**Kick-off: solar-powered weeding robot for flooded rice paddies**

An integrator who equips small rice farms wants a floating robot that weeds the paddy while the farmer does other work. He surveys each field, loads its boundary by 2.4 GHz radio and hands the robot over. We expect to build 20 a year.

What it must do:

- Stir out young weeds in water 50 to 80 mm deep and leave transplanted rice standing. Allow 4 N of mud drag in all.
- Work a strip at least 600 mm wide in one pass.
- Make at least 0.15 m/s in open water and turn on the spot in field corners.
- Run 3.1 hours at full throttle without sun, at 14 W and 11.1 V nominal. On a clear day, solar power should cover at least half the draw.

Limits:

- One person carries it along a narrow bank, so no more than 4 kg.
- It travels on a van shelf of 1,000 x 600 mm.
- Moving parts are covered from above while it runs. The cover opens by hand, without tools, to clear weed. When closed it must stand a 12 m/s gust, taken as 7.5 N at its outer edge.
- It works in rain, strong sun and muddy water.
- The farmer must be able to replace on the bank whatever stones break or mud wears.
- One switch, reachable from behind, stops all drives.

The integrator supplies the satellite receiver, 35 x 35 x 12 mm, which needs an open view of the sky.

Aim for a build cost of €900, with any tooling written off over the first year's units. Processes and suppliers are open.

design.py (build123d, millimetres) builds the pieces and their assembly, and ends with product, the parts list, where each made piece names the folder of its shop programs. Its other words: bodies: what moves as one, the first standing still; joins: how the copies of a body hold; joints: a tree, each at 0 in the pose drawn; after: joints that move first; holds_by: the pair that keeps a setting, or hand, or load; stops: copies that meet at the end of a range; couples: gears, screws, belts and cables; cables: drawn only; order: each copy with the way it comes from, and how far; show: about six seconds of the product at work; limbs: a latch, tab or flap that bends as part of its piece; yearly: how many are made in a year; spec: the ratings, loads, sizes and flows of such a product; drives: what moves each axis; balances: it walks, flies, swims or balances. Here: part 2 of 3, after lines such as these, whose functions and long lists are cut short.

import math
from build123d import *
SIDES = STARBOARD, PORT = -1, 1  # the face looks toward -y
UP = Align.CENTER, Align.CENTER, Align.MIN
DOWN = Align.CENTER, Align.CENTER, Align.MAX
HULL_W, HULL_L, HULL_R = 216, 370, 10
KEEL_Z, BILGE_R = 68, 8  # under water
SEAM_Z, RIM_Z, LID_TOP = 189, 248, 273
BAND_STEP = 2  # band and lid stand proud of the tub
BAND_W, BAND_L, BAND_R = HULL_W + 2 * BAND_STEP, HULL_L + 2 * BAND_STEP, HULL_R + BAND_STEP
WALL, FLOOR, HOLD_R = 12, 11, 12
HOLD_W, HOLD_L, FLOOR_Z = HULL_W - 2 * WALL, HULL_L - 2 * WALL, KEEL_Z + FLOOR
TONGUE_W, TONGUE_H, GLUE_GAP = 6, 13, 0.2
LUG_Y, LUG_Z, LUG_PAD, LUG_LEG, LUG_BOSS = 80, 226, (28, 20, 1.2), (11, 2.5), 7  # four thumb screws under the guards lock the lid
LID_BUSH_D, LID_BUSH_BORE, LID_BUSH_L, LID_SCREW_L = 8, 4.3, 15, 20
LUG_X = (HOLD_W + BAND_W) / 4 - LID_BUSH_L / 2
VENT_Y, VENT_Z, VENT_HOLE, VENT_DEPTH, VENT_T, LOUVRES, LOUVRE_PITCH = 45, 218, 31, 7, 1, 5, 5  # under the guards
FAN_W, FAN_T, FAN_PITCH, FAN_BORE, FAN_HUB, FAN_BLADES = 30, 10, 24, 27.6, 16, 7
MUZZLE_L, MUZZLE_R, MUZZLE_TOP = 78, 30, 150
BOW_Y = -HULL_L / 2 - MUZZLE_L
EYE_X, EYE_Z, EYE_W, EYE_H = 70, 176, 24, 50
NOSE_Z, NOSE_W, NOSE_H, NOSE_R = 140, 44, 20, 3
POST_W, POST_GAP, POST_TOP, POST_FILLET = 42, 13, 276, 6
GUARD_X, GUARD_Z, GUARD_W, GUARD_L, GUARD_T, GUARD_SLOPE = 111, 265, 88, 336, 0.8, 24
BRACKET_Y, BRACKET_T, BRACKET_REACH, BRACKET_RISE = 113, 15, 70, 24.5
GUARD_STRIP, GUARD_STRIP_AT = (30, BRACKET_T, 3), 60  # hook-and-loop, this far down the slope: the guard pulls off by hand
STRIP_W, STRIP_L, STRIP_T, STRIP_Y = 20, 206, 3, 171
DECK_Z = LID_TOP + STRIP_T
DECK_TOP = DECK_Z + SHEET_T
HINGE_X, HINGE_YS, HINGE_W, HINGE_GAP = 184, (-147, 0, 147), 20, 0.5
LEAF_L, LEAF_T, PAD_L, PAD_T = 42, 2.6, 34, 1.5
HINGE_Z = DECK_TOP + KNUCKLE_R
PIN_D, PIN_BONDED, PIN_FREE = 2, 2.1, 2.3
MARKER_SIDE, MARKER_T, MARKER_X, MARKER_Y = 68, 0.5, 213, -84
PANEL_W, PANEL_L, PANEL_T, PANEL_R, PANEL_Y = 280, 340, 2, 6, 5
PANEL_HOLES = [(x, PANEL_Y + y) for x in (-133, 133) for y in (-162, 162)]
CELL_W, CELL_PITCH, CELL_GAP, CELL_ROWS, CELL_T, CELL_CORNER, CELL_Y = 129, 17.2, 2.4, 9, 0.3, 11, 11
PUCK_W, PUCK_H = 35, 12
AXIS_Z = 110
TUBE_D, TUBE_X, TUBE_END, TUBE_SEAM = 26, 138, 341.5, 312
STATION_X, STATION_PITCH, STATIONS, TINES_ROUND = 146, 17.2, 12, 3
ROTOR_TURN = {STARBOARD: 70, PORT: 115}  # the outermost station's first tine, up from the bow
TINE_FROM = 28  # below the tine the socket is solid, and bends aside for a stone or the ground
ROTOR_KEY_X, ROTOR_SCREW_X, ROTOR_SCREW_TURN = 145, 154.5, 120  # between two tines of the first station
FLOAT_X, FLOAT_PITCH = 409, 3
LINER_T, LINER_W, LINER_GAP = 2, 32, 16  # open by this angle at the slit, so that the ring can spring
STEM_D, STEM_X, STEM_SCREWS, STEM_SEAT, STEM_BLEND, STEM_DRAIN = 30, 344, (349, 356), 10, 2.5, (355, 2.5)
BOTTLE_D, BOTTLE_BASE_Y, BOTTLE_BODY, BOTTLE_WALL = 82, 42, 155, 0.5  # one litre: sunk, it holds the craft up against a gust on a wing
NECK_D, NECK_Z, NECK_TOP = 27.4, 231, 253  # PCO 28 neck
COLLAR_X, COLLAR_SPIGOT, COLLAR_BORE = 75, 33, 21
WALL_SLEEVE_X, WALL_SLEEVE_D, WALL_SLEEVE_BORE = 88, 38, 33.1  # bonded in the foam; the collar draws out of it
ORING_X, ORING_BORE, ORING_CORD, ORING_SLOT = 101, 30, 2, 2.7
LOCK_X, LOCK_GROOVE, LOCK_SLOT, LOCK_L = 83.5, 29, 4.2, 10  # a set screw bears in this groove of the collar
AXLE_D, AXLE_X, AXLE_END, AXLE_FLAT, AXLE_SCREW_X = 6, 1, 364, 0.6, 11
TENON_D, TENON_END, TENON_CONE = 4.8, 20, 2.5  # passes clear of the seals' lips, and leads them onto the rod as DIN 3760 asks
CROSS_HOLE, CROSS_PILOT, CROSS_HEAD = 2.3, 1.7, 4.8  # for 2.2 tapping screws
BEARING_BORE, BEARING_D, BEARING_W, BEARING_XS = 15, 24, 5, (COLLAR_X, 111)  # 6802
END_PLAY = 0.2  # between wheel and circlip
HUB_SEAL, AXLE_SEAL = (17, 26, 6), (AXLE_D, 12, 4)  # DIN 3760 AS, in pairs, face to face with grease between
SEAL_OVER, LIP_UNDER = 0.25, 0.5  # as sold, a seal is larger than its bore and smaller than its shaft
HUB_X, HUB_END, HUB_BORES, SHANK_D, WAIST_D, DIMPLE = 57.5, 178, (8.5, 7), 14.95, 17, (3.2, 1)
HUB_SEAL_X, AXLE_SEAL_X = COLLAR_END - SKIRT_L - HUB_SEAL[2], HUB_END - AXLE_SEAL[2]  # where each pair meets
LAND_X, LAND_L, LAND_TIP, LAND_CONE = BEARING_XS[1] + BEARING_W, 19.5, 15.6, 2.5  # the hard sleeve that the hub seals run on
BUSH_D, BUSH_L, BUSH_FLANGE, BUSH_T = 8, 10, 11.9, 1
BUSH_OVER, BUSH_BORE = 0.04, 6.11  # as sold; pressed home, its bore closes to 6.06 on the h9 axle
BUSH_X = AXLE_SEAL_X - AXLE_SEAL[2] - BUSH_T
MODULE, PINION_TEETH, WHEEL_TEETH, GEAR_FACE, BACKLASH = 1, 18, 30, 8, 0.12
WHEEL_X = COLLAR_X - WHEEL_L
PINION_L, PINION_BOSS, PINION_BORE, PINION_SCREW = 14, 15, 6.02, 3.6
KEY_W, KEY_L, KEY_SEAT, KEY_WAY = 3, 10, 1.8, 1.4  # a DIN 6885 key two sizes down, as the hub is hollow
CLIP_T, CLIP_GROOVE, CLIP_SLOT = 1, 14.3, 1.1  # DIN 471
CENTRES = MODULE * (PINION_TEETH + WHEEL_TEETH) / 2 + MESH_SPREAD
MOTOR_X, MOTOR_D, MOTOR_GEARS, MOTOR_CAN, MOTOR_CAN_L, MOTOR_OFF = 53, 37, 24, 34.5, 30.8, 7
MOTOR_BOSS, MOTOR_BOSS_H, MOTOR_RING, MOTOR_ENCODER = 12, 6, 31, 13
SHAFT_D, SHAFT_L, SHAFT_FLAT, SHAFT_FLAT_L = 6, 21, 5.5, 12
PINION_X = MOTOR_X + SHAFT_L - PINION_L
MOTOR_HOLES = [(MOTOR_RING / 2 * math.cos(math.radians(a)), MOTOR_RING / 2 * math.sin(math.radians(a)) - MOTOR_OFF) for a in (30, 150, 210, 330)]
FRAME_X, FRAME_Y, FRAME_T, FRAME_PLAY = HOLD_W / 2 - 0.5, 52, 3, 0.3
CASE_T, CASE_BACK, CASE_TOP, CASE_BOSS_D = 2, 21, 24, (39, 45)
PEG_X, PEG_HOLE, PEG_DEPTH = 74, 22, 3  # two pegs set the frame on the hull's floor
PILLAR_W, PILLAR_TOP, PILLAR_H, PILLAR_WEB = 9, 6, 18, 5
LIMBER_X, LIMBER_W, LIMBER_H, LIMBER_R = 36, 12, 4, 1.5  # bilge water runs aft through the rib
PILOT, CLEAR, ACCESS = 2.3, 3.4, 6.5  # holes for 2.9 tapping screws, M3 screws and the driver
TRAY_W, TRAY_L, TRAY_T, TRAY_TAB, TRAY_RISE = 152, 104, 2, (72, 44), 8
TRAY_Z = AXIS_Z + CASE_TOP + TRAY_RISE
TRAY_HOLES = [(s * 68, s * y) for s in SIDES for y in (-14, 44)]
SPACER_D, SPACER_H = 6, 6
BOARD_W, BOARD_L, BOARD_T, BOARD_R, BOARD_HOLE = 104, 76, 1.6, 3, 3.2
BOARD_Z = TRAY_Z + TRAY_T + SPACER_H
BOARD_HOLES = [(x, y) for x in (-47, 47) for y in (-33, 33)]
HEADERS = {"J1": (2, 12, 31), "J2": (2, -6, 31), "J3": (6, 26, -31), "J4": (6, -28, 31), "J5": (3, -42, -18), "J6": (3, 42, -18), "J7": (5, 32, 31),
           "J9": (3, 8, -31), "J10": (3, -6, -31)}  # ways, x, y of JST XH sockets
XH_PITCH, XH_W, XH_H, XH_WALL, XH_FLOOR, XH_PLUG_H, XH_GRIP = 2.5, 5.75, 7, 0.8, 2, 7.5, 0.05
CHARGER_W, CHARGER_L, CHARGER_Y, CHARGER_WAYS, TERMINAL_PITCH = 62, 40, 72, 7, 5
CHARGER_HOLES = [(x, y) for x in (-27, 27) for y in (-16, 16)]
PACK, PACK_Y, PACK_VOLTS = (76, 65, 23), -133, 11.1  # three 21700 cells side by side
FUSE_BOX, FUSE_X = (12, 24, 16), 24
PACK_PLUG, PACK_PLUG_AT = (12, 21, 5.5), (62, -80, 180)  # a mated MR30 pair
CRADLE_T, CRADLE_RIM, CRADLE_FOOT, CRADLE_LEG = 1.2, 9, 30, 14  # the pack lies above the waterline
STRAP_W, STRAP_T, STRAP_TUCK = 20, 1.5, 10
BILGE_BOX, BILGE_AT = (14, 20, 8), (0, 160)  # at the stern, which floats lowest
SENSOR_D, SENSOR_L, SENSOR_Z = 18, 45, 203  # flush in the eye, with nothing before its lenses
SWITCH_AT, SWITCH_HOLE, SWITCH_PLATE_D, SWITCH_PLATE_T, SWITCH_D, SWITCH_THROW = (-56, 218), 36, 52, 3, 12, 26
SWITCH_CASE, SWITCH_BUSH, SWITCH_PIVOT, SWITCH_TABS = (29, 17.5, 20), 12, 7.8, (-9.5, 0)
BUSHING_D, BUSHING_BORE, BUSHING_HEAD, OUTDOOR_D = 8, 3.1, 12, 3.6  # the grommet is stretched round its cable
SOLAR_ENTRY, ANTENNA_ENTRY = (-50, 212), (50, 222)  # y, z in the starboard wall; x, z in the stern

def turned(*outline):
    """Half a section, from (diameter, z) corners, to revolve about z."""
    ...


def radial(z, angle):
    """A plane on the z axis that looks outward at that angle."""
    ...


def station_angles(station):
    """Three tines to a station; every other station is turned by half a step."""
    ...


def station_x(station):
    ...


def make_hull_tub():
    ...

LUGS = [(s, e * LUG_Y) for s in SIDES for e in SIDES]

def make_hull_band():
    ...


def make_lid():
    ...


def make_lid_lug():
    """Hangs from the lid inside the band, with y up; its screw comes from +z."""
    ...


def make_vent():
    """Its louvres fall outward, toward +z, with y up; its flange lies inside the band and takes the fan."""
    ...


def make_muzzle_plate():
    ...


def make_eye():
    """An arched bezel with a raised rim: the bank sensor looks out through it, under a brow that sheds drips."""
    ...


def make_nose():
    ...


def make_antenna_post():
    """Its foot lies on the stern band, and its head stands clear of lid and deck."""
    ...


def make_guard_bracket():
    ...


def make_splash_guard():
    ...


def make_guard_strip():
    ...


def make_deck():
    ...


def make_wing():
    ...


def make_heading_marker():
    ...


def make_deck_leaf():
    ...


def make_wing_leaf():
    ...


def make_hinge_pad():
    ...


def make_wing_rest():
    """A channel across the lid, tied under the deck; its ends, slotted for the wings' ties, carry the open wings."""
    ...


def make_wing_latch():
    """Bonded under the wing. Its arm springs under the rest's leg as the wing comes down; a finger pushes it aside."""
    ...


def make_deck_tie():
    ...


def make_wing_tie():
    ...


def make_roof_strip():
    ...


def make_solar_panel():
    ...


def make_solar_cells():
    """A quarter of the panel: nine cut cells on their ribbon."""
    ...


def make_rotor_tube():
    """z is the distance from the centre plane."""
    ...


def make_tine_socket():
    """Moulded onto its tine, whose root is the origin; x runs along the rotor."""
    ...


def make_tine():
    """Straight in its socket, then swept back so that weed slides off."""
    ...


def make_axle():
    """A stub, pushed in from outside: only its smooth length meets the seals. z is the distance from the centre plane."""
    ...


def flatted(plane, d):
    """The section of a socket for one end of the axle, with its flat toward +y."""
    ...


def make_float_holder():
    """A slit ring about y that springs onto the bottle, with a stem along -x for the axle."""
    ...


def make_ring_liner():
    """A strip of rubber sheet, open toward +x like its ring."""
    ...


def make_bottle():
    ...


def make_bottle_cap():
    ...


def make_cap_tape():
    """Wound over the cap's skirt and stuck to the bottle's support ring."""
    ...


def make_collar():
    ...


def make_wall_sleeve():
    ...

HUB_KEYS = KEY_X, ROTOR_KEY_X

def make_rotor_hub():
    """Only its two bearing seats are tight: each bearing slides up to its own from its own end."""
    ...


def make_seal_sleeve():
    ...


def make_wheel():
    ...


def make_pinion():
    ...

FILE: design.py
def make_drive_frame():
    """The spine across the hull, about the axles: two gear cases, whose cheeks spread the load on the foam, and the axles' pillar."""
    sole, pitched = FLOOR_Z - AXIS_Z, Plane.XY.rotated((-FLOAT_PITCH, 0, 0))
    with BuildPart() as frame:
        with BuildSketch(Plane.XY.offset(sole)):
            Rectangle(2 * FRAME_X, 2 * FRAME_Y)
            with GridLocations(54, 52, 2, 2):
                RectangleRounded(46, 42, 5, mode=Mode.SUBTRACT)
        extrude(amount=CASE_T)
        with Locations((0, 0, sole)):
            Box(2 * MOTOR_X, CASE_T, 12, align=UP)  # rib
            Box(2 * TENON_END, PILLAR_WEB, -sole, align=UP)
        with BuildSketch(Plane.XZ):  # limber holes
            with Locations(*[(s * LIMBER_X, sole + CASE_T) for s in SIDES]):
                RectangleRounded(LIMBER_W, LIMBER_H, LIMBER_R, align=(Align.CENTER, Align.MIN))
        extrude(amount=CASE_T, both=True, mode=Mode.SUBTRACT)
        with Locations(pitched.offset(PILLAR_TOP)):
            Box(2 * TENON_END, PILLAR_W, PILLAR_H, align=DOWN)
        for s in SIDES:
            wall = lambda x: Plane((s * x, 0, 0), x_dir=(0, s, 0), z_dir=(s, 0, 0))
            screws = [(CENTRES - y, z) for z, y in MOTOR_HOLES]
            with BuildSketch(wall(MOTOR_X)):  # gear case, open toward its motor: a short hex key frees the motor from there
                with Locations((-CASE_BACK, sole)):
                    Rectangle(CASE_BACK + FRAME_Y, CASE_TOP - sole, align=Align.MIN)
            extrude(amount=FRAME_X - MOTOR_X)
            with BuildSketch(wall(MOTOR_X + FRAME_T)):
                with Locations((CASE_T - CASE_BACK, sole + CASE_T)):
                    Rectangle(CASE_BACK + FRAME_Y, CASE_TOP - sole - 2 * CASE_T, align=Align.MIN)
            extrude(amount=FRAME_X - MOTOR_X - FRAME_T - CASE_T, mode=Mode.SUBTRACT)
            with BuildSketch(wall(FRAME_X)):  # cheek
                with Locations((0, sole)):
                    Rectangle(2 * FRAME_Y, CASE_TOP - sole, align=(Align.CENTER, Align.MIN))
                with Locations((-(FRAME_Y + CASE_BACK) / 2, (sole + CASE_TOP) / 2)):
                    RectangleRounded(20, 42, 5, mode=Mode.SUBTRACT)
            extrude(amount=-CASE_T)
            for d, x in zip(CASE_BOSS_D, (COLLAR_X, WALL_SLEEVE_X - CASE_T)):  # seats of the collar and the wall sleeve
                with Locations(wall(FRAME_X)):
                    Cylinder(d / 2, FRAME_X - x, align=DOWN)
            with Locations((s * LOCK_X, 0, CASE_TOP)):
                Cylinder(5, CASE_TOP, align=DOWN)
                Cylinder(2.5, 6, align=DOWN, mode=Mode.SUBTRACT)  # for an insert M4
                Cylinder(LOCK_SLOT / 2, CASE_TOP, align=DOWN, mode=Mode.SUBTRACT)
            for d, x, depth in ((COLLAR_SPIGOT, WALL_SLEEVE_X, WALL_SLEEVE_X - COLLAR_X), (WALL_SLEEVE_D, FRAME_X, FRAME_X - WALL_SLEEVE_X)):
                with Locations(wall(x)):
                    Cylinder((d + FRAME_PLAY) / 2, depth, align=DOWN, mode=Mode.SUBTRACT)
                    Cone(d / 2, d / 2 + 0.8, 0.8, align=DOWN, mode=Mode.SUBTRACT)
            with Locations(wall(FRAME_X)), Locations(*screws):
                Cylinder(ACCESS / 2, CASE_T, align=DOWN, mode=Mode.SUBTRACT)
            with BuildSketch(wall(MOTOR_X)):  # the motor's boss slides to the end of its slot, which sets the mesh
                Circle(AXLE_D / 2 + 3)
                SlotCenterPoint((FRAME_Y, 0), (CENTRES + FRAME_PLAY / 2, 0), MOTOR_BOSS + FRAME_PLAY)
                with Locations(*screws):
                    Circle(CLEAR / 2)
            extrude(amount=FRAME_T, mode=Mode.SUBTRACT)
            with Locations((s * PEG_X, 0, sole)):
                Cone(PEG_HOLE / 2 - 1.5, PEG_HOLE / 2 - GLUE_GAP, PEG_DEPTH - 0.5, align=DOWN)
            socket = Plane((s * TENON_END, 0, 0), x_dir=pitched.y_dir * s, z_dir=(s, 0, 0))
            extrude(flatted(socket, TENON_D), AXLE_X - TENON_END, mode=Mode.SUBTRACT)
            with Locations(socket):
                Cone(TENON_D / 2 - 0.5, TENON_D / 2 + 1, 1.5, align=DOWN, mode=Mode.SUBTRACT)
            with Locations(pitched * Pos(s * AXLE_SCREW_X, 0)):
                Cylinder(CROSS_HOLE / 2, PILLAR_TOP, align=UP, mode=Mode.SUBTRACT)
                Cylinder(CROSS_PILOT / 2, PILLAR_H - PILLAR_TOP - 1, align=DOWN, mode=Mode.SUBTRACT)
        chamfer(frame.edges().filter_by(Axis.Y).filter_by(lambda e: abs(e.center().X) > FRAME_X - 0.1).group_by(Axis.Z)[0], 1)
        with Locations(*[(x, y, CASE_TOP + TRAY_RISE) for x, y in TRAY_HOLES]):
            Cylinder(3.5, TRAY_RISE, align=DOWN)
            Cylinder(PILOT / 2, TRAY_RISE + CASE_T, align=DOWN, mode=Mode.SUBTRACT)
    return frame.part


def make_gear_motor():
    end = -MOTOR_GEARS - MOTOR_CAN_L
    with BuildPart() as motor:
        with Locations((0, -MOTOR_OFF, 0)):
            Cylinder(MOTOR_D / 2, MOTOR_GEARS, align=DOWN)
            Cylinder(MOTOR_CAN / 2, -end, align=DOWN)
            with PolarLocations(MOTOR_RING / 2, 6, 30):
                Cylinder(1.5, 4, align=DOWN, mode=Mode.SUBTRACT)
        fillet(motor.edges().filter_by(GeomType.CIRCLE).group_by(Axis.Z)[0], 2)
        Cylinder(MOTOR_BOSS / 2, MOTOR_BOSS_H, align=UP)
        Cylinder(SHAFT_D / 2 + 0.03, 2 * MOTOR_BOSS_H, mode=Mode.SUBTRACT)
        with Locations((0, -MOTOR_OFF, end)):
            Cylinder(5, 2.5, align=DOWN)  # rear bearing
        with Locations((0, -MOTOR_OFF, end - 2.5)):
            Cylinder(MOTOR_CAN / 2 - 1, 1.6, align=DOWN)  # encoder board
            Cylinder(7, MOTOR_ENCODER - 2.5, align=DOWN)  # its magnet
            with Locations((0, -11, 0)):
                Box(15, 6, 7, align=DOWN)  # plug for six wires
    return motor.part


def make_motor_shaft():
    with BuildPart() as shaft:
        with Locations((0, 0, SHAFT_L)):
            Cylinder(SHAFT_D / 2, SHAFT_L + MOTOR_BOSS_H - 0.1, align=DOWN)
        chamfer(shaft.edges().group_by(Axis.Z)[-1], 0.5)
        with Locations((0, SHAFT_FLAT - SHAFT_D / 2, SHAFT_L)):
            Box(SHAFT_D, SHAFT_D, SHAFT_FLAT_L, align=(Align.CENTER, Align.MIN, Align.MAX), mode=Mode.SUBTRACT)
    return shaft.part


def make_bearing_inner():
    with BuildPart() as ring:
        revolve(turned((BEARING_BORE, 0), (17.9, 0), (17.9, BEARING_W), (BEARING_BORE, BEARING_W)), Axis.Z)
    return ring.part


def make_bearing_outer():
    with BuildPart() as ring:
        revolve(turned((21.1, 0), (BEARING_D, 0), (BEARING_D, BEARING_W), (21.1, BEARING_W), (21.1, BEARING_W - 0.3), (18, BEARING_W - 0.3), (18, 0.3), (21.1, 0.3)), Axis.Z)
    return ring.part


def lip_seal(shaft, outside, width):
    """Its open side and sprung lip face -z; the dust lip is at its back."""
    with BuildPart() as seal:
        revolve(turned((shaft, width), (outside - 0.4, width), (outside + SEAL_OVER, width - 0.8), (outside + SEAL_OVER, 0.8), (outside - 0.4, 0), (outside - 1.8, 0), (outside - 1.8, width - 1.4),
                       (shaft + 3, width - 1.4), (shaft + 3, 0.4), (shaft + 1.6, 0.4), (shaft - LIP_UNDER, 1.2), (shaft + 1.6, width - 1.4), (shaft + 1.6, width - 0.9), (shaft, width - 0.3)), Axis.Z)
    return seal.part


def make_hub_seal():
    return lip_seal(*HUB_SEAL)


def make_axle_seal():
    return lip_seal(*AXLE_SEAL)


def make_axle_bush():
    with BuildPart() as bush:
        revolve(turned((BUSH_BORE, BUSH_T - BUSH_L), (BUSH_D - 0.6, BUSH_T - BUSH_L), (BUSH_D + BUSH_OVER, BUSH_T - BUSH_L + 0.5), (BUSH_D + BUSH_OVER, 0),
                       (BUSH_FLANGE, 0), (BUSH_FLANGE, BUSH_T), (BUSH_BORE + 0.6, BUSH_T), (BUSH_BORE, BUSH_T - 0.3)), Axis.Z)
    return bush.part


def make_collar_ring():
    with BuildPart() as ring:
        Torus((ORING_BORE + ORING_CORD) / 2, ORING_CORD / 2)
    return ring.part


def make_key():
    with BuildPart() as key:
        with BuildSketch():
            SlotOverall(KEY_L, KEY_W)
        extrude(amount=KEY_W)
    return key.part


def make_circlip():
    with BuildPart() as clip:
        with BuildSketch():
            with Locations((0, 0.4)):
                Circle(CLIP_GROOVE / 2 + 1.8)
            with Locations((-3.4, -8.3), (3.4, -8.3)):
                Circle(1.9)
                Circle(0.85, mode=Mode.SUBTRACT)
            Circle(CLIP_GROOVE / 2, mode=Mode.SUBTRACT)
            Rectangle(3.3, CLIP_GROOVE, align=(Align.CENTER, Align.MAX), mode=Mode.SUBTRACT)
        extrude(amount=CLIP_T)
    return clip.part


# ---- Electrics

def make_tray():
    with BuildPart() as tray:
        with BuildSketch() as plan:
            Rectangle(TRAY_W, TRAY_L)
            with Locations((0, TRAY_L / 2)):
                Rectangle(*TRAY_TAB, align=(Align.CENTER, Align.MIN))
            fillet(plan.vertices(), 4)
            RectangleRounded(82, 54, 8, mode=Mode.SUBTRACT)  # air to the main board's underside
            with Locations((0, CHARGER_Y)):  # air to the charge controller's underside
                RectangleRounded(40, 26, 6, mode=Mode.SUBTRACT)
            with Locations(*TRAY_HOLES, *BOARD_HOLES, *[(x, CHARGER_Y + y) for x, y in CHARGER_HOLES]):
                Circle(CLEAR / 2, mode=Mode.SUBTRACT)
        extrude(amount=TRAY_T)
    return tray.part


def make_main_board():
    with BuildPart() as board:
        with BuildSketch():
            RectangleRounded(BOARD_W, BOARD_L, BOARD_R)
            with Locations(*[(s * AXLE_SCREW_X, (BOARD_Z - AXIS_Z) * math.tan(math.radians(FLOAT_PITCH))) for s in SIDES]):  # a driver reaches the axles' screws
                Circle(ACCESS / 2, mode=Mode.SUBTRACT)
            with Locations(*BOARD_HOLES):
                Circle(BOARD_HOLE / 2, mode=Mode.SUBTRACT)
        extrude(amount=BOARD_T)
    return board.part


def make_header(ways):
    """JST XH socket, with the two slots that key its plug."""
    length = (ways + 1) * XH_PITCH
    with BuildPart() as header:
        Box(length, XH_W, XH_H, align=UP)
        with Locations((0, 0, XH_FLOOR)):
            Box(length - 2 * XH_WALL, XH_W - 2 * XH_WALL, XH_H, align=UP, mode=Mode.SUBTRACT)
            with Locations(*[(s * (ways - 1) * XH_PITCH / 2, XH_W / 2) for s in SIDES]):
                Box(1.2, 3 * XH_WALL, XH_H, align=UP, mode=Mode.SUBTRACT)
    return header.part


def make_plug(ways):
    with BuildPart() as plug:
        Box((ways + 1) * XH_PITCH - 2 * XH_WALL + XH_GRIP, XH_W - 2 * XH_WALL + XH_GRIP, XH_PLUG_H, align=UP)
        with Locations(*[(s * (ways - 1) * XH_PITCH / 2, XH_W / 2 - XH_WALL) for s in SIDES]):
            Box(1, 1.4, XH_PLUG_H, align=UP)
    return plug.part


def make_charger():
    with BuildPart() as charger:
        with BuildSketch():
            RectangleRounded(CHARGER_W, CHARGER_L, 2)
            with Locations(*CHARGER_HOLES):
                Circle(BOARD_HOLE / 2, mode=Mode.SUBTRACT)
        extrude(amount=BOARD_T)
        with Locations((0, CHARGER_L / 2 - 4, BOARD_T)):
            Box(CHARGER_WAYS * TERMINAL_PITCH, 8, 10, align=UP)  # terminals: panel, thermistor, battery, load
        with Locations((-10, -4, BOARD_T)):
            Box(12, 12, 7, align=UP)  # choke
        with Locations((8, -8, BOARD_T), (8, 2, BOARD_T)):
            Cylinder(4, 10, align=UP)
    return charger.part


def make_battery():
    with BuildPart() as pack:
        with BuildSketch(Plane.YZ):
            RectangleRounded(PACK[1], PACK[2], 9, align=(Align.CENTER, Align.MIN))
        extrude(amount=PACK[0] / 2, both=True)
    return pack.part


def make_battery_cradle():
    """A tray on four legs; the strap passes under its floor."""
    w, l = PACK[0] + 2 * FRAME_PLAY, PACK[1] + 2 * FRAME_PLAY
    with BuildPart() as cradle:
        with BuildSketch():
            RectangleRounded(w + 2 * CRADLE_T, l + 2 * CRADLE_T, CRADLE_T)
            Rectangle(w, l, mode=Mode.SUBTRACT)
        extrude(amount=CRADLE_FOOT + CRADLE_RIM)
        with GridLocations(w - CRADLE_LEG, l - CRADLE_LEG, 2, 2):  # feet
            Box(CRADLE_LEG, CRADLE_LEG, CRADLE_T, align=UP)
        for plane, span in ((Plane.XZ, w), (Plane.YZ, l)):
            with BuildSketch(plane):
                RectangleRounded(span - 2 * CRADLE_LEG, 2 * (CRADLE_FOOT - 5), 6)
            extrude(amount=w, both=True, mode=Mode.SUBTRACT)
        with BuildSketch(Plane.XY.offset(CRADLE_FOOT)):
            Rectangle(w, l)
            with GridLocations(w / 2 + STRAP_W / 4, 1, 2, 1):
                RectangleRounded(w / 2 - STRAP_W, l - 2 * STRAP_TUCK, 4, mode=Mode.SUBTRACT)
        extrude(amount=-CRADLE_T)
        with Locations(*[(0, s * PACK[1] / 2, 0) for s in SIDES]):
            Box(STRAP_W + 2, 2 * STRAP_TUCK, CRADLE_FOOT + CRADLE_RIM, align=UP, mode=Mode.SUBTRACT)
    return cradle.part


def make_battery_strap():
    with BuildPart() as strap:
        with BuildSketch(Plane.YZ):
            with BuildLine():
                a = PACK[1] / 2
                FilletPolyline((-a, PACK[2]), (-a, 3), (STRAP_TUCK - a, -CRADLE_T), (a - STRAP_TUCK, -CRADLE_T), (a, 3), (a, PACK[2]), radius=0.5, close=True)
            room = make_face(mode=Mode.PRIVATE)
            add(offset(room, STRAP_T, mode=Mode.PRIVATE))
            add(room, mode=Mode.SUBTRACT)
        extrude(amount=STRAP_W / 2, both=True)
    return strap.part


def make_fuse_holder():
    """Stuck on the pack, and comes out with it; the cap pulls off upward."""
    with BuildPart() as holder:
        Box(*FUSE_BOX, align=UP)
        with Locations((0, 0, FUSE_BOX[2])):
            Box(FUSE_BOX[0] - 3, FUSE_BOX[1] - 6, 8, align=UP)
    return holder.part


def make_bilge_sensor():
    with BuildPart() as sensor:
        Box(*BILGE_BOX, align=UP)
        with Locations(*[(s * BILGE_BOX[0] / 4, -BILGE_BOX[1] / 2, 1.5) for s in SIDES]):
            Cylinder(0.75, 10, rotation=(90, 0, 0))  # probes
    return sensor.part


def make_fan_frame():
    """It blows toward -z."""
    with BuildPart() as frame:
        with BuildSketch():
            RectangleRounded(FAN_W, FAN_W, 2.5)
            Circle(FAN_BORE / 2, mode=Mode.SUBTRACT)
            with GridLocations(FAN_PITCH, FAN_PITCH, 2, 2):
                Circle(BOARD_HOLE / 2, mode=Mode.SUBTRACT)
        extrude(amount=FAN_T)
        with BuildSketch():  # the motor's base on three struts
            Circle(FAN_HUB / 2)
            with PolarLocations(FAN_BORE / 4 + 0.5, 3, -90):
                Rectangle(FAN_BORE / 2, 3)
        extrude(amount=1.8)
        Cylinder(1.5, FAN_T - 2, align=UP)
    return frame.part


def make_fan_rotor():
    with BuildPart() as rotor:
        with Locations((0, 0, FAN_T - 4.2)):
            Cylinder(FAN_HUB / 2, 7.4)
            with PolarLocations((FAN_HUB + FAN_BORE) / 4 - 0.9, FAN_BLADES):
                Box((FAN_BORE - FAN_HUB) / 2, 7, 0.7, rotation=(50, 0, 0))
        Cylinder(1.53, FAN_T - 1.95, align=UP, mode=Mode.SUBTRACT)
    return rotor.part


def make_battery_plug():
    with BuildPart() as plug:
        Box(*PACK_PLUG)
        fillet(plug.edges().filter_by(Axis.Y).group_by(Axis.X)[0], 2)
    return plug.part


def make_bank_sensor():
    with BuildPart() as sensor:
        revolve(turned((0, 0), (SENSOR_D - 1, 0), (SENSOR_D, 0.5), (SENSOR_D, SENSOR_L - 6), (SENSOR_D - 3, SENSOR_L - 6), (SENSOR_D - 3, SENSOR_L), (0, SENSOR_L)), Axis.Z)
    return sensor.part


def make_gnss_receiver():
    with BuildPart() as puck:
        with BuildSketch():
            RectangleRounded(PUCK_W, PUCK_W, 6)
        extrude(amount=PUCK_H)
        fillet(puck.edges().group_by(Axis.Z)[-1], 4)
    return puck.part


def make_switch_plate():
    with BuildPart() as plate:
        with BuildSketch():
            Circle(SWITCH_PLATE_D / 2)
            Circle(SWITCH_D / 2 + 0.1, mode=Mode.SUBTRACT)
        extrude(amount=SWITCH_PLATE_T)
    return plate.part


def make_main_switch():
    with BuildPart() as switch:
        Box(*SWITCH_CASE, align=DOWN)
        Cylinder(SWITCH_D / 2, SWITCH_BUSH, align=UP)
        with Locations((0, 0, SWITCH_PIVOT)):
            Sphere(4.35, mode=Mode.SUBTRACT)
            Cone(3.4, 4.4, SWITCH_BUSH - SWITCH_PIVOT, align=UP, mode=Mode.SUBTRACT)
        with Locations(*[(x, 0, -SWITCH_CASE[2]) for x in SWITCH_TABS]):
            Box(0.8, 6.3, 8, align=DOWN)
    return switch.part


def make_switch_lever():
    with BuildPart() as lever:
        Sphere(4.3)
        Cone(1.8, 2.4, 14, align=UP)
        with Locations((0, 0, 14)):
            Sphere(2.45)
    return lever.part


def make_cable_bushing():
    with BuildPart() as bushing:
        revolve(turned((BUSHING_BORE, 2), (BUSHING_HEAD - 2, 2), (BUSHING_HEAD, 0), (BUSHING_D, 0), (BUSHING_D, -WALL - BAND_STEP), (BUSHING_BORE, -WALL - BAND_STEP)), Axis.Z)
    return bushing.part


def make_solar_plug():
    with BuildPart() as plug:
        revolve(turned((0, 0), (5, 0), (7, 4), (7, 18), (5, 22), (0, 22)), Axis.Z)
    return plug.part


# ---- Standard parts

def make_pan_screw(d, length, head=5.56, height=2.4):
    with BuildPart() as screw:
        Cylinder(head / 2, height, align=UP)
        fillet(screw.edges().group_by(Axis.Z)[-1], 0.54 * height)
        Cylinder(d / 2, length, align=DOWN)
        with Locations((0, 0, height)):
            Box(head / 2, head / 8, 0.6 * height, align=DOWN, mode=Mode.SUBTRACT)
            Box(head / 8, head / 2, 0.6 * height, align=DOWN, mode=Mode.SUBTRACT)
    return screw.part


def make_cross_screw(length):
    return make_pan_screw(2.2, length, 4.2, 1.8)


def make_lid_screw():
    with BuildPart() as screw:
        revolve(turned((0, -LID_SCREW_L), (3.2, -LID_SCREW_L), (4, 0.4 - LID_SCREW_L), (4, 0), (8, 0), (8, 5), (16, 5), (16, 9.5), (0, 9.5)), Axis.Z)
        with PolarLocations(8.5, 12):
            Cylinder(1.2, 10, align=UP, mode=Mode.SUBTRACT)
    return screw.part


def make_insert(d, length):
    with BuildPart() as insert:
        Cylinder((d + 1) / 2, length, align=DOWN)
        Hole(d / 2)
    return insert.part


def make_cap_screw(length):
    with BuildPart() as screw:
        Cylinder(2.75, 3, align=UP)
        Cylinder(1.5, length, align=DOWN)
        with BuildSketch(Plane.XY.offset(3)):
            RegularPolygon(1.25, 6, major_radius=False)
        extrude(amount=-1.6, mode=Mode.SUBTRACT)
    return screw.part


def make_set_screw(d, length):
    with BuildPart() as screw:
        Cylinder(d / 2, length, align=DOWN)
        with BuildSketch():
            RegularPolygon(d / 4, 6, major_radius=False)
        extrude(amount=-d / 2, mode=Mode.SUBTRACT)
    return screw.part


def make_nut(d, flats, height):
    with BuildPart() as nut:
        with BuildSketch():
            RegularPolygon(flats / 2, 6, major_radius=False)
            Circle(d / 2, mode=Mode.SUBTRACT)
        extrude(amount=height)
    return nut.part


def make_spacer(d, bore, length):
    with BuildPart() as spacer:
        Cylinder(d / 2, length, align=UP)
        Hole(bore / 2)
    return spacer.part


def make_hinge_pin():
    with BuildPart() as pin:
        Cylinder(PIN_D / 2, HINGE_W, align=UP)
        chamfer(pin.edges().filter_by(GeomType.CIRCLE), 0.2)
    return pin.part


# ---- Places

def outward(angle):
    """The direction round the axle, up from the bow."""
    return Vector(0, -math.cos(math.radians(angle)), math.sin(math.radians(angle)))


def on_axle(side, x, angle=90):
    """z runs outboard along the axle."""
    return Plane((side * x, 0, AXIS_Z), x_dir=outward(angle), z_dir=(side, 0, 0)).location


def on_rotor(side, x):
    return on_axle(side, x, ROTOR_TURN[side])


def hub_turn(side):
    """Where the rotor screw and the key point."""
    return ROTOR_TURN[side] - side * ROTOR_SCREW_TURN


def spoke(side, x, angle, r):
    """z points away from the axle, and x along it."""
    return Plane(Vector(side * x, 0, AXIS_Z) + outward(angle) * r, x_dir=(1, 0, 0), z_dir=outward(angle)).location


def on_motor(side, x):
    """The port motor lies behind the axle and the starboard motor before it; y points at the axle."""
    return Plane((side * x, side * CENTRES, AXIS_Z), x_dir=(0, 0, 1), z_dir=(side, 0, 0)).location


def in_mesh(side, x):
    """The motor's shaft, turned so that a gap of the pinion takes a tooth of the wheel."""
    wheel = (90 + side * 90 - hub_turn(side)) * side
    return on_motor(side, x) * Rot(0, 0, (-wheel * WHEEL_TEETH / PINION_TEETH) % (360 / PINION_TEETH))


def on_float(side):
    return Pos(side * FLOAT_X, 0, AXIS_Z) * Rot(-FLOAT_PITCH, 0, 0)


def on_bottle(side, z):
    return on_float(side) * Pos(0, BOTTLE_BASE_Y - z, 0) * Rot(90, 0, 0)


def on_hinge(side, y, toward, z=0):
    """x points away from the pin: toward 1 onto the wing, -1 onto the deck."""
    return Location((side * HINGE_X, y, HINGE_Z + z), (0, 0, 90 - 90 * side * toward))


def on_wall(at, normal, x_dir=(1, 0, 0)):
    return Plane(at, x_dir=x_dir, z_dir=normal).location


def on_side(side, x, y, z):
    """z points outboard, and y up."""
    return on_wall((side * x, y, z), (side, 0, 0), (0, side, 0))


def face_to_face(side, x):
    return [on_axle(side, x) * Rot(turn, 0, 0) for turn in (180, 0)]


TINES = [(s, station_x(k), ROTOR_TURN[s] + a) for s in SIDES for k in range(STATIONS) for a in station_angles(k)]
HINGES = [(s, y) for s in SIDES for y in HINGE_YS]
LATCHES = [(s, y) for s, y in HINGES if y]
FAN_X = HOLD_W / 2 - VENT_DEPTH - FAN_T
FAN_PLACE = on_side(PORT, FAN_X, -VENT_Y, VENT_Z)
STACKS = BOARD_HOLES + [(x, CHARGER_Y + y) for x, y in CHARGER_HOLES]
SWITCH_PLACE = on_wall((SWITCH_AT[0], BAND_L / 2, SWITCH_AT[1]), (0, 1, 0), (0, 0, 1))
SOLAR_PLUG_AT, SOLAR_PLUG_WAY = Vector(-154, -172, 268), Vector(-4, 0, -5).normalized()
PACK_Z = FLOOR_Z + CRADLE_FOOT


def headers(ways, z=0):
    return [Pos(x, y, BOARD_Z + BOARD_T + z) for n, x, y in HEADERS.values() if n == ways]


if __name__ == "__main__":
    tine, socket, pad, bush = make_tine(), make_tine_socket(), make_hinge_pad(), make_axle_bush()
    cells, tube, hub, wheel, pinion = make_solar_cells(), make_rotor_tube(), make_rotor_hub(), make_wheel(), make_pinion()
    lock_nut, m4_insert = make_nut(3, 5.5, 4), make_insert(4, 6)
    assembly = Compound(children=[
        Pos(0, 0, KEEL_Z) * make_hull_tub(),  # Hull tub-1
        Pos(0, 0, SEAM_Z) * make_hull_band(),  # Hull band-1
        Pos(0, 0, RIM_Z) * make_lid(),  # Lid-1
        *[on_side(s, LUG_X, y, LUG_Z) * make_lid_lug() for s, y in LUGS],  # Lid lug
        *[on_side(s, LUG_X, y, LUG_Z) * m4_insert for s, y in LUGS],  # Lug insert
        *[on_side(s, LUG_X, y, LUG_Z) * make_spacer(LID_BUSH_D, LID_BUSH_BORE, LID_BUSH_L) for s, y in LUGS],  # Lid bush
        *[on_side(s, LUG_X + LID_BUSH_L, y, LUG_Z) * make_lid_screw() for s, y in LUGS],  # Lid screw
        *[on_side(s, HOLD_W / 2, -s * VENT_Y, VENT_Z) * make_vent() for s in SIDES],  # Vent
        FAN_PLACE * make_fan_frame(),  # Fan frame-1
        FAN_PLACE * make_fan_rotor(),  # Fan rotor-1
        *[FAN_PLACE * Location((e * FAN_PITCH / 2, e * FAN_PITCH / 2), (180, 0, 0)) * make_pan_screw(2.9, 16) for e in SIDES],  # Fan screw
        Pos(0, -HULL_L / 2, MUZZLE_TOP) * make_muzzle_plate(),  # Muzzle plate-1
        *[on_wall((s * EYE_X, -HULL_L / 2, EYE_Z), (0, -1, 0)) * make_eye() for s in SIDES],  # Eye
        on_wall((0, BOW_Y, NOSE_Z), (0, -1, 0)) * make_nose(),  # Nose-1
        on_wall((-POST_W / 2, BAND_L / 2, SEAM_Z), (1, 0, 0), (0, 1, 0)) * make_antenna_post(),  # Antenna post-1
        *[on_wall((s * BAND_W / 2, (e * BRACKET_Y + s * BRACKET_T / 2), SEAM_Z), (0, -s, 0), (s, 0, 0)) * make_guard_bracket() for s in SIDES for e in SIDES],  # Guard bracket
        *[Location((s * GUARD_X, 0, GUARD_Z), (0, 0, 90 - 90 * s)) * Rot(0, GUARD_SLOPE, 0) * make_splash_guard() for s in SIDES],  # Splash guard
        *[Location((s * GUARD_X, 0, GUARD_Z), (0, 0, 90 - 90 * s)) * Rot(0, GUARD_SLOPE, 0) * Pos(GUARD_STRIP_AT, s * e * BRACKET_Y, 0) * make_guard_strip() for s in SIDES for e in SIDES],  # Guard strip
        *[Pos(0, e * STRIP_Y, LID_TOP) * make_roof_strip() for e in SIDES],  # Roof strip
        Pos(0, 0, DECK_Z) * make_deck(),  # Deck-1
        Pos(0, 0, DECK_TOP) * make_solar_panel(),  # Solar panel-1
        *[Pos(s * (CELL_W + CELL_GAP) / 2, CELL_Y + e * CELL_ROWS * CELL_PITCH / 2, DECK_TOP + PANEL_T) * cells for s in SIDES for e in SIDES],  # Solar cells
        *[Pos(x, y, DECK_TOP + PANEL_T) * make_pan_screw(3, 8) for x, y in PANEL_HOLES],  # Panel screw
        *[Location((x, y, DECK_Z), (180, 0, 0)) * lock_nut for x, y in PANEL_HOLES],  # Panel nut
        *[on_hinge(s, 0, 1, DECK_Z - HINGE_Z) * make_wing() for s in SIDES],  # Wing
        *[Location((s * MARKER_X, MARKER_Y, DECK_TOP), (0, 0, 90 - 90 * s)) * make_heading_marker() for s in SIDES],  # Heading marker
        *[on_hinge(s, y, -1) * make_deck_leaf() for s, y in HINGES],  # Deck leaf
        *[on_hinge(s, y, 1) * make_wing_leaf() for s, y in HINGES],  # Wing leaf
        *[Location((s * HINGE_X, y + HINGE_W / 2, HINGE_Z), (90, 0, 0)) * make_hinge_pin() for s, y in HINGES],  # Hinge pin
        *[on_hinge(s, y, toward, -PAD_T) * pad for toward in (-1, 1) for s, y in HINGES],  # Hinge pad
        *[Pos(0, y, DECK_Z) * make_wing_rest() for y in HINGE_YS],  # Wing rest
        *[on_hinge(s, y, 1, DECK_Z - HINGE_Z) * make_wing_latch() for s, y in LATCHES],  # Wing latch
        *[on_hinge(s, y, -1) * make_deck_tie() for s, y in HINGES],  # Deck tie
        *[on_hinge(s, y, 1) * make_wing_tie() for s, y in HINGES],  # Wing tie
        *[on_rotor(s, 0) * tube for s in SIDES],  # Rotor tube
        *[on_rotor(s, x) * bush for x in (BUSH_X, TUBE_END) for s in SIDES],  # Axle bush
        *[spoke(s, x, a, TINE_FROM) * socket for s, x, a in TINES],  # Tine socket
        *[on_axle(STARBOARD, -s * x, a) * Pos(TINE_FROM, 0, 0) * tine for s, x, a in TINES],  # Tine
        *[spoke(s, ROTOR_SCREW_X, hub_turn(s), TUBE_D / 2) * make_insert(3, 4) for s in SIDES],  # Rotor insert
        *[spoke(s, ROTOR_SCREW_X, hub_turn(s), BEARING_BORE / 2 - DIMPLE[1] + 6) * make_set_screw(3, 6) for s in SIDES],  # Rotor screw
        *[on_axle(s, 0, 90 + FLOAT_PITCH) * make_axle() for s in SIDES],  # Axle
        *[on_float(s) * Rot(0, 0, 90 - 90 * s) * make_float_holder() for s in SIDES],  # Float holder

        *[spoke(s, x, 90 + FLOAT_PITCH, STEM_SEAT) * make_cross_screw(19) for s in SIDES for x in STEM_SCREWS],  # Holder screw
        *[on_bottle(s, BOTTLE_BASE_Y - LINER_W / 2) * Rot(0, 0, 90 - 90 * s) * make_ring_liner() for s in SIDES],  # Ring liner
        *[on_bottle(s, 0) * make_bottle() for s in SIDES],  # Bottle
        *[on_bottle(s, NECK_TOP) * make_bottle_cap() for s in SIDES],  # Bottle cap
        *[on_bottle(s, NECK_Z + 3) * make_cap_tape() for s in SIDES],  # Cap tape
        Pos(0, 0, AXIS_Z) * make_drive_frame(),  # Drive frame-1
        *[spoke(s, AXLE_SCREW_X, 90 + FLOAT_PITCH, PILLAR_TOP) * make_cross_screw(16) for s in SIDES],  # Axle screw
        *[on_axle(s, WALL_SLEEVE_X) * make_wall_sleeve() for s in SIDES],  # Wall sleeve
        *[on_axle(s, COLLAR_X) * make_collar() for s in SIDES],  # Collar
        *[on_axle(s, ORING_X) * make_collar_ring() for s in SIDES],  # Collar ring
        *[spoke(s, LOCK_X, 90, CASE_TOP) * m4_insert for s in SIDES],  # Frame insert
        *[spoke(s, LOCK_X, 90, LOCK_GROOVE / 2 + LOCK_L) * make_set_screw(4, LOCK_L) for s in SIDES],  # Collar screw
        *[on_axle(s, x) * make_bearing_outer() for s in SIDES for x in BEARING_XS],  # Bearing outer ring
        *[on_axle(s, x) * make_bearing_inner() for s in SIDES for x in BEARING_XS],  # Bearing inner ring
        *[place * make_hub_seal() for s in SIDES for place in face_to_face(s, HUB_SEAL_X)],  # Hub seal
        *[place * make_axle_seal() for s in SIDES for place in face_to_face(s, AXLE_SEAL_X)],  # Axle seal
        *[on_axle(s, HUB_X, hub_turn(s)) * hub for s in SIDES],  # Rotor hub
        *[on_axle(s, LAND_X) * make_seal_sleeve() for s in SIDES],  # Seal sleeve
        *[spoke(s, x, hub_turn(s), BEARING_BORE / 2 - KEY_SEAT) * make_key() for x in HUB_KEYS for s in SIDES],  # Key
        *[on_axle(s, WHEEL_X, hub_turn(s)) * wheel for s in SIDES],  # Wheel
        *[on_rotor(s, WHEEL_X - END_PLAY - CLIP_T) * make_circlip() for s in SIDES],  # Circlip
        *[on_motor(s, MOTOR_X) * make_gear_motor() for s in SIDES],  # Gear motor
        *[in_mesh(s, MOTOR_X) * make_motor_shaft() for s in SIDES],  # Motor shaft
        *[in_mesh(s, PINION_X) * pinion for s in SIDES],  # Pinion
        *[in_mesh(s, PINION_X) * radial(PINION_SCREW, 90).offset(SHAFT_FLAT - SHAFT_D / 2 + 4).location * make_set_screw(3, 4) for s in SIDES],  # Set screw
        *[on_motor(s, MOTOR_X + FRAME_T) * Pos(x, y) * make_cap_screw(6) for s in SIDES for x, y in MOTOR_HOLES],  # Motor screw
        Pos(0, 0, TRAY_Z) * make_tray(),  # Tray-1
        *[Pos(x, y, TRAY_Z + TRAY_T) * make_pan_screw(2.9, 9.5) for x, y in TRAY_HOLES],  # Tray screw
        *[Pos(x, y, TRAY_Z + TRAY_T) * make_spacer(SPACER_D, BOARD_HOLE, SPACER_H) for x, y in STACKS],  # Spacer
        *[Pos(x, y, BOARD_Z + BOARD_T) * make_pan_screw(3, 16) for x, y in STACKS],  # Board screw
        *[Location((x, y, TRAY_Z), (180, 0, 0)) * lock_nut for x, y in STACKS],  # Board nut
        Pos(0, 0, BOARD_Z) * make_main_board(),  # Main board-1
        *[place * make_header(2) for place in headers(2)],  # Power socket
        *[place * make_header(6) for place in headers(6)],  # Motor socket
        *[place * make_header(3) for place in headers(3)],  # Sensor socket
        *[place * make_header(5) for place in headers(5)],  # Receiver socket
        *[place * make_plug(2) for place in headers(2, XH_FLOOR)],  # Power plug
        *[place * make_plug(6) for place in headers(6, XH_FLOOR)],  # Motor plug
        *[place * make_plug(3) for place in headers(3, XH_FLOOR)],  # Sensor plug
        *[place * make_plug(5) for place in headers(5, XH_FLOOR)],  # Receiver plug
        Pos(0, CHARGER_Y, BOARD_Z) * make_charger(),  # Charge controller-1
        Pos(0, PACK_Y, FLOOR_Z) * make_battery_cradle(),  # Battery cradle-1
        Pos(0, PACK_Y, PACK_Z) * make_battery(),  # Battery-1
        Pos(0, PACK_Y, PACK_Z) * make_battery_strap(),  # Battery strap-1
        Pos(FUSE_X, PACK_Y, PACK_Z + PACK[2]) * make_fuse_holder(),  # Fuse holder-1
        Pos(*BILGE_AT, FLOOR_Z) * make_bilge_sensor(),  # Bilge sensor-1
        Pos(PACK_PLUG_AT) * make_battery_plug(),  # Battery plug-1
        *[on_wall((s * EYE_X, -BAND_L / 2, SENSOR_Z), (0, 1, 0)) * make_bank_sensor() for s in SIDES],  # Bank sensor
        Pos(0, BAND_L / 2 + POST_GAP + POST_W / 2, POST_TOP) * make_gnss_receiver(),  # GNSS receiver-1
        SWITCH_PLACE * make_switch_plate(),  # Switch plate-1
        SWITCH_PLACE * make_main_switch(),  # Main switch-1
        SWITCH_PLACE * Location((0, 0, SWITCH_PIVOT), (0, SWITCH_THROW / 2, 0)) * make_switch_lever(),  # Switch lever-1
        SWITCH_PLACE * Pos(0, 0, SWITCH_PLATE_T) * make_nut(SWITCH_D, 14, 2.5),  # Switch nut-1
        on_wall((-BAND_W / 2, *SOLAR_ENTRY), (-1, 0, 0), (0, 1, 0)) * make_cable_bushing(),  # Cable bushing-1
        on_wall((ANTENNA_ENTRY[0], BAND_L / 2, ANTENNA_ENTRY[1]), (0, 1, 0)) * make_cable_bushing(),  # Cable bushing-2
        on_wall(SOLAR_PLUG_AT, SOLAR_PLUG_WAY, (0, 1, 0)) * make_solar_plug(),  # Solar plug-1
    ])


def made(name, material, finish, **more):
    return {name: {"folder": name.lower().replace(" ", "_"), "material": material, "finish": finish, **more}}


def bought(name, what, material, finish, grams, **more):
    return {name: {"bought": what, "material": material, "finish": finish, "grams": grams, **more}}


def standard(name, what, finish="stainless steel"):
    return {name: {"bought": what, "finish": finish}}


def thread(male, d, pitch, start, end):
    return {"male": male, "d": d, "pitch": pitch, "from": start, "to": end}


WHITE, BLACK, GREY = "#f2f0ee plastic", "#17181c plastic", "#8b8d96 plastic"
FROSTED = "#86a0c8 plastic"
MOTOR = "gear motor 37 mm, 12 V, 100 rpm, 0.35 N m, encoder"
PANEL = "flexible solar panel 18 V 14 W, 280 x 340"
BOTTLE = "PET drinks bottle 1 litre with cap"
FAN = "axial fan 30 x 30 x 10, 5 V, 7 m3/h"
SWITCH = "sealed toggle switch M12, on-off, SPST, 10 A, IP67"
PIECES = {
    **made("Hull tub", "foam", WHITE), **made("Hull band", "foam", WHITE), **made("Lid", "foam", WHITE),
    **made("Muzzle plate", "foam", WHITE), **made("Antenna post", "foam", WHITE), **made("Guard bracket", "foam", WHITE),
    **made("Lid lug", "PA12", WHITE), **made("Vent", "PA12", WHITE), **made("Wing latch", "PA12", WHITE),
    **made("Eye", "PA12", BLACK), **made("Nose", "acrylic", BLACK), **made("Splash guard", "PC", "#d3d0c8 plastic"),
    **made("Deck", "PC", FROSTED), **made("Wing", "PC", FROSTED), **made("Heading marker", "PET", "#fb9448 plastic"),
    **made("Deck leaf", "PA12", WHITE), **made("Wing leaf", "PA12", WHITE), **made("Hinge pad", "ABS", BLACK), **made("Wing rest", "aluminium 5052-H32", "aluminium"),
    **made("Rotor tube", "PA12", GREY), **made("Tine socket", "TPU", BLACK), **made("Tine", "PA6", "#e9e9e2 plastic"),  # the sockets are of Shore 85 A
    **made("Axle", "stainless steel 304", "stainless steel"), **made("Float holder", "PA12", WHITE), **made("Ring liner", "rubber EPDM", "#1c2c50 rubber"),
    **made("Drive frame", "PA12", "#3c78b4 plastic"), **made("Collar", "PVC", WHITE), **made("Wall sleeve", "PVC", WHITE), **made("Seal sleeve", "stainless steel 420", "stainless steel"),
    **made("Rotor hub", "aluminium 6061-T6", "grey anodised aluminium"), **made("Wheel", "acetal (POM)", WHITE), **made("Pinion", "brass C360", "brass"),
    **made("Tray", "ABS", WHITE), **made("Switch plate", "ABS", WHITE), **made("Battery cradle", "PA12", "#3c78b4 plastic"), **made("Main board", "FR4", "green"),
    **bought("Roof strip", "self-adhesive hook-and-loop tape 20 x 206, both halves", "fabric", "#20294a fabric", 4),
    **bought("Guard strip", "self-adhesive hook-and-loop tape 15 x 30, both halves", "fabric", "black fabric", 0.45),
    **bought("Solar panel", PANEL, "PET", "#e8eaf0 plastic", 200), **bought("Solar cells", PANEL, "glass", "#24406f plastic", 10),
    **bought("Deck tie", "cable tie 3.6 x 100, nylon, 180 N", "PA6", WHITE, 0.45, flexible=True),
    **bought("Wing tie", "cable tie 3.6 x 100, nylon, 180 N", "PA6", WHITE, 0.45, flexible=True),
    **bought("Bottle", BOTTLE, "PET", "clear", 34, threads=[thread(True, NECK_D, 3.18, [0, 0, NECK_TOP - 12], [0, 0, NECK_TOP])]),
    **bought("Bottle cap", BOTTLE, "PP", WHITE, 2.5, threads=[thread(False, NECK_D, 3.18, [0, 0, -12], [0, 0, 0])]),
    **bought("Cap tape", "vinyl sealing tape 15 mm", "PVC", "#f5c83c plastic", 0.4, flexible=True),
    **bought("Gear motor", MOTOR, "steel", "zinc steel", 170, threads=[thread(False, 3, 0.5, [x, y, 0], [x, y, -3]) for x, y in MOTOR_HOLES]),
    **bought("Motor shaft", MOTOR, "steel", "steel", 7),
    **standard("Bearing outer ring", "BEARING 6802"), **standard("Bearing inner ring", "BEARING 6802"),  # stainless, with two rubber seals
    **bought("Hub seal", "rotary shaft seal 17 x 26 x 6, type AS with dust lip, nbr, stainless spring", "rubber", "black rubber", 4),
    **bought("Axle seal", "rotary shaft seal 6 x 12 x 4, type AS with dust lip, nbr, stainless spring", "rubber", "black rubber", 0.8),
    **bought("Axle bush", "flanged plain bush 6 x 8 x 10, flange 12, acetal", "acetal (POM)", "dark grey plastic", 0.41),
    **standard("Collar ring", "ORING 30x2", "black rubber"),
    **bought("Lid bush", "round spacer M4 x 15, bore 4.3, outside 8, nylon", "PA6", WHITE, 0.6),
    **bought("Lid screw", "thumb screw M4 x 20, stainless, plastic head 16 x 9.5", "stainless steel 304", WHITE, 3.2, threads=[thread(True, 4, 0.7, [0, 0, 0], [0, 0, -LID_SCREW_L])]),
    **bought("Fan frame", FAN, "PBT-GF30", BLACK, 5.2), **bought("Fan rotor", FAN, "PBT-GF30", "dark grey plastic", 3.6),
    **bought("Bilge sensor", "water leak sensor with two probes, potted, 5 V 5 mA", "ABS", BLACK, 3),
    **bought("Key", "parallel key DIN6885 A 3 x 3 x 10, stainless", "stainless steel 304", "stainless steel", 0.66),
    **bought("Circlip", "shaft circlip DIN 471 15 x 1, groove 14.3 x 1.1, stainless", "stainless spring steel 301", "stainless steel", 0.72),
    **bought("Spacer", "round spacer M3 x 6, bore 3.2, outside 6, nylon", "PA6", WHITE, 0.14),
    **{k: v for name, ways in (("Power", 2), ("Motor", 6), ("Sensor", 3), ("Receiver", 5)) for part in ("socket", "plug")
       for k, v in bought(f"{name} {part}", f"JST XH {part}, {ways} ways, 3 A", "PA6", "#ece6d2 plastic", 0.15 * ways).items()},
    **bought("Charge controller", "solar charge controller module, MPPT, 18 V in, 3S lithium 12.6 V 2 A, thermistor input for 0 to 45 C, load output 5 A with low-voltage cut-off", "FR4", "#1f4fa0 plastic", 28),
    **bought("Battery", "lithium-ion battery pack 3S1P 11.1 V 5 Ah with protection board and thermistor", "PVC", "#6a4fb0 plastic", 220),
    **bought("Fuse holder", "in-line fuse holder with mini blade fuse 5 A", "PA6", BLACK, 6), **bought("Battery plug", "MR30 plug and socket, 3 poles, 15 A", "PA6", "#f0c020 plastic", 2.5),
    **bought("Battery strap", "hook-and-loop strap 20 x 250", "fabric", "black fabric", 4, flexible=True),
    **bought("Bank sensor", "infrared proximity sensor 18 x 45, 5 V 25 mA, 0.8 m, IP67", "ABS", BLACK, 14),
    **bought("GNSS receiver", "GNSS receiver with patch antenna and 3-axis compass, 35 x 35 x 12, 5 V 50 mA, IP67", "ABS", BLACK, 22),
    **bought("Main switch", SWITCH, "brass", "nickel plated", 20, threads=[thread(True, SWITCH_D, 1, [0, 0, 0.5], [0, 0, SWITCH_BUSH])]),
    **bought("Switch lever", SWITCH, "brass", "chrome", 5.5),
    **bought("Switch nut", "panel nut M12 x 1", "brass", "nickel plated", 1.2, threads=[thread(False, SWITCH_D, 1, [0, 0, 0], [0, 0, 2.5])]),
    **bought("Cable bushing", f"rubber cable grommet, sleeve {BUSHING_D} x {WALL + BAND_STEP}, for {OUTDOOR_D} mm cable", "rubber", "black rubber", 1.2),
    **bought("Solar plug", "waterproof in-line plug and socket, 2 poles, 3 A", "PVC", BLACK, 2),
    # Motor and set screws have a nylon locking patch
    **standard("Panel screw", "ISO7045 M3x8"), **standard("Rotor screw", "ISO4026 M3x6"), **standard("Board screw", "ISO7045 M3x16"),
    **standard("Panel nut", "ISO10511 M3"), **standard("Board nut", "ISO10511 M3"), **standard("Hinge pin", "ISO2338 2x20"),
    **standard("Motor screw", "ISO4762 M3x6"), **standard("Set screw", "ISO4026 M3x4"),
    **standard("Holder screw", "TAPPING 2.2x19", "black stainless steel"), **standard("Axle screw", "TAPPING 2.2x16"),
    **standard("Collar screw", "ISO4026 M4x10"), **standard("Tray screw", "TAPPING 2.9x9.5"), **standard("Fan screw", "TAPPING 2.9x16"),
    **standard("Lug insert", "INSERT M4x6", "brass"), **standard("Frame insert", "INSERT M4x6", "brass"), **standard("Rotor insert", "INSERT M3x4", "brass"),
}

NAMES = {STARBOARD: "starboard", PORT: "port"}
PER_ROTOR, RATIO = STATIONS * TINES_ROUND, WHEEL_TEETH / PINION_TEETH
ABOVE, BELOW, AHEAD, ASTERN = [0, 0, 1], [0, 0, -1], [0, -1, 0], [0, 1, 0]


def each(name, first, last):
    return [f"{name}-{k}" for k in range(first, last + 1)]


def own(name, side, count=1, skip=0):
    """The copies of a piece on one side."""
    first = skip + (count if side == PORT else 0) + 1
    return each(name, first, first + count - 1)


def one(name, side, skip=0):
    return own(name, side, skip=skip)[0]


def put(copies, way=None, travel=30, **more):
    return {"put": [copies] if isinstance(copies, str) else copies, **({"from": list(way), "travel": travel} if way else {}), **more}


def rows(side):
    """The places in the list of tines that point the same way, by their angle."""
    angles = sorted({a for s, _, a in TINES if s == side})
    return [(a, [k + 1 for k, (s, _, b) in enumerate(TINES) if (s, b) == (side, a)]) for a in angles]


RESTS = each("Wing rest", 1, len(HINGE_YS))


def side_bodies(s):
    return {
        f"{NAMES[s]} rotor": [*[one(n, s) for n in ("Rotor tube", "Rotor insert", "Rotor screw", "Axle bush", "Rotor hub", "Seal sleeve", "Key", "Wheel", "Circlip")], one("Axle bush", s, 2), one("Key", s, 2),
                              *own("Axle seal", s, 2), *own("Bearing inner ring", s, 2), *own("Tine socket", s, PER_ROTOR), *own("Tine", s, PER_ROTOR)],
        f"{NAMES[s]} motor": [one(n, s) for n in ("Motor shaft", "Pinion", "Set screw")],
        f"{NAMES[s]} wing": [one("Wing", s), one("Heading marker", s), *own("Wing leaf", s, 3), *own("Hinge pad", s, 3, 6), *own("Wing tie", s, 3), *own("Wing latch", s, 2)],
    }


def latches(angle, *sides):
    return {f"latch {k}": angle for k, (s, _) in enumerate(LATCHES, 1) if s in sides}


def side_joins(s):
    tube, hub, collar = one("Rotor tube", s), one("Rotor hub", s), one("Collar", s)
    return [
        [one("Eye", s), "Hull band-1", "glue"], [one("Eye", s), "Hull tub-1", "glue"], [one("Bank sensor", s), "Hull band-1", "glue"], [one("Heading marker", s), one("Wing", s), "glue"],
        *[[b, "Hull band-1", "glue"] for b in own("Guard bracket", s, 2)],
        *[[strip, other, "glue"] for strip, b in zip(own("Guard strip", s, 2), own("Guard bracket", s, 2)) for other in (b, one("Splash guard", s))],  # these part like the roof strips
        *[[one("Roof strip", s), other, "glue"] for other in ("Lid-1", "Deck-1")],  # each strip parts between its hooks and its loops
        [one("Cable bushing", s), "Hull band-1", "glue"], [one("Vent", s), "Hull band-1", "glue"],
        *[[lug, "Lid-1", "glue"] for lug in own("Lid lug", s, 2)], *[[bush, "Hull band-1", "glue"] for bush in own("Lid bush", s, 2)],
        *[[insert, lug, "press"] for insert, lug in zip(own("Lug insert", s, 2), own("Lid lug", s, 2))],
        *[[pin, leaf, "glue"] for pin, leaf in zip(own("Hinge pin", s, 3), own("Deck leaf", s, 3))], *[[latch, one("Wing", s), "glue"] for latch in own("Wing latch", s, 2)],
        *[[tie, other, "tie"] for tie, *stack in zip(*[own(n, s, 3) for n in ("Deck tie", "Hinge pad", "Deck leaf")], RESTS) for other in (*stack, "Deck-1")],
        *[[tie, other, "tie"] for tie, *stack in zip(own("Wing tie", s, 3), own("Hinge pad", s, 3, 6), own("Wing leaf", s, 3)) for other in (*stack, one("Wing", s))],
        *[[socket, tube, "snap"] for socket in own("Tine socket", s, PER_ROTOR)],
        *[[socket, tine, "overmould"] for tine, socket in zip(own("Tine", s, PER_ROTOR), own("Tine socket", s, PER_ROTOR))],
        [one("Rotor insert", s), tube, "press"], [one("Axle bush", s, 2), tube, "press"],
        [one("Axle bush", s), hub, "press"], *[[seal, hub, "press"] for seal in own("Axle seal", s, 2)], [one("Circlip", s), hub, "snap"], [one("Seal sleeve", s), hub, "glue"],
        *[[ring, hub, "press"] for ring in own("Bearing inner ring", s, 2)], *[[seal, collar, "press"] for seal in own("Hub seal", s, 2)],
        [one("Wall sleeve", s), "Hull tub-1", "glue"], [one("Wall sleeve", s), "Drive frame-1", "glue"], [one("Frame insert", s), "Drive frame-1", "press"],
        [one("Ring liner", s), one("Float holder", s), "glue"], [one("Bottle", s), one("Ring liner", s), "press"], [one("Cap tape", s), one("Bottle", s), "glue"],
    ]


def motor_steps(s):
    name, out = f"{NAMES[s]} motor", [s, 0, 0]
    key_way = (in_mesh(s, 0) * Pos(0, 1, 0)).position - in_mesh(s, 0).position
    return [{"group": name, "steps": [put([one("Gear motor", s), one("Motor shaft", s)]), put(one("Pinion", s), out, 20), put(one("Set screw", s), key_way, 10)]},
            put(f"@{name}", [0, s, 0], 60), put(own("Motor screw", s, 4), out, 45)]


def cartridge_steps(s):
    """Each bearing is pressed by its inner ring, while its outer ring is free. With its set screw and axle out, the cartridge draws out of the hull whole."""
    hub, name, out, inward = f"{NAMES[s]} hub", f"{NAMES[s]} cartridge", [s, 0, 0], [-s, 0, 0]
    inner, outer = zip(own("Bearing outer ring", s, 2), own("Bearing inner ring", s, 2))
    return [{"group": hub, "steps": [put(one("Rotor hub", s)), put(list(outer), out, 70), put(one("Seal sleeve", s), out, 65), put(one("Axle bush", s), out, 25),
                                     *[put(seal, out, 15) for seal in own("Axle seal", s, 2)]]},
            {"group": name, "steps": [put(one("Collar", s)), put(one("Collar ring", s), inward, 30), put(f"@{hub}", out, 85), put(list(inner), inward, 25),
                                      *[put(seal, out, 60) for seal in own("Hub seal", s, 2)], put([one("Key", s), one("Key", s, 2)], outward(hub_turn(s)), 20),
                                      put(one("Wheel", s), inward, 25), put(one("Circlip", s), inward, 10)]},
            put(one("Wall sleeve", s), out, 25), put(f"@{name}", out, 60), put(one("Collar screw", s), ABOVE, 20),
            put(one("Axle", s), out, 185), put(one("Axle screw", s), outward(90 + FLOAT_PITCH), 30)]


def arm_steps(s):
    rotor, bottle, holder, out = f"{NAMES[s]} brush", f"{NAMES[s]} bottle", f"{NAMES[s]} float", [s, 0, 0]
    nose = outward(FLOAT_PITCH)
    return [*[{"group": f"tine {k}", "steps": [put(f"Tine-{k}"), put(f"Tine socket-{k}", -outward(a), 15)]} for a, row in rows(s) for k in row],
            {"group": rotor, "steps": [put(one("Rotor tube", s)), put(one("Rotor insert", s), outward(hub_turn(s)), 10), put(one("Axle bush", s, 2), out, 15),
                                       *[put([f"@tine {k}" for k in row], outward(a), 15) for a, row in rows(s)]]},
            put(f"@{rotor}", out, 235),
            put(one("Rotor screw", s), outward(hub_turn(s)), 10),
            {"group": bottle, "steps": [put(one("Bottle", s)), put(one("Bottle cap", s), nose, 20), put(one("Cap tape", s), in_place="wound")]},
            {"group": holder, "steps": [put(one("Float holder", s)), put(one("Ring liner", s), nose, 40), put(f"@{bottle}", nose, 70)]},
            put(f"@{holder}", out, 30), put(own("Holder screw", s, 2), outward(90 + FLOAT_PITCH), 30)]


def hinge_steps(s, k):
    return [{"group": f"hinge {k}", "steps": [put(f"Deck leaf-{k}"), put(f"Wing leaf-{k}", [s, 0, 0], 15), put(f"Hinge pin-{k}", ASTERN, 25)]}, put(f"@hinge {k}", ABOVE, 15)]


def lead(d, colour, *points):
    return {"d": d, "finish": f"{colour} plastic", "through": [["hull", list(at), list(way)] for at, way in points]}
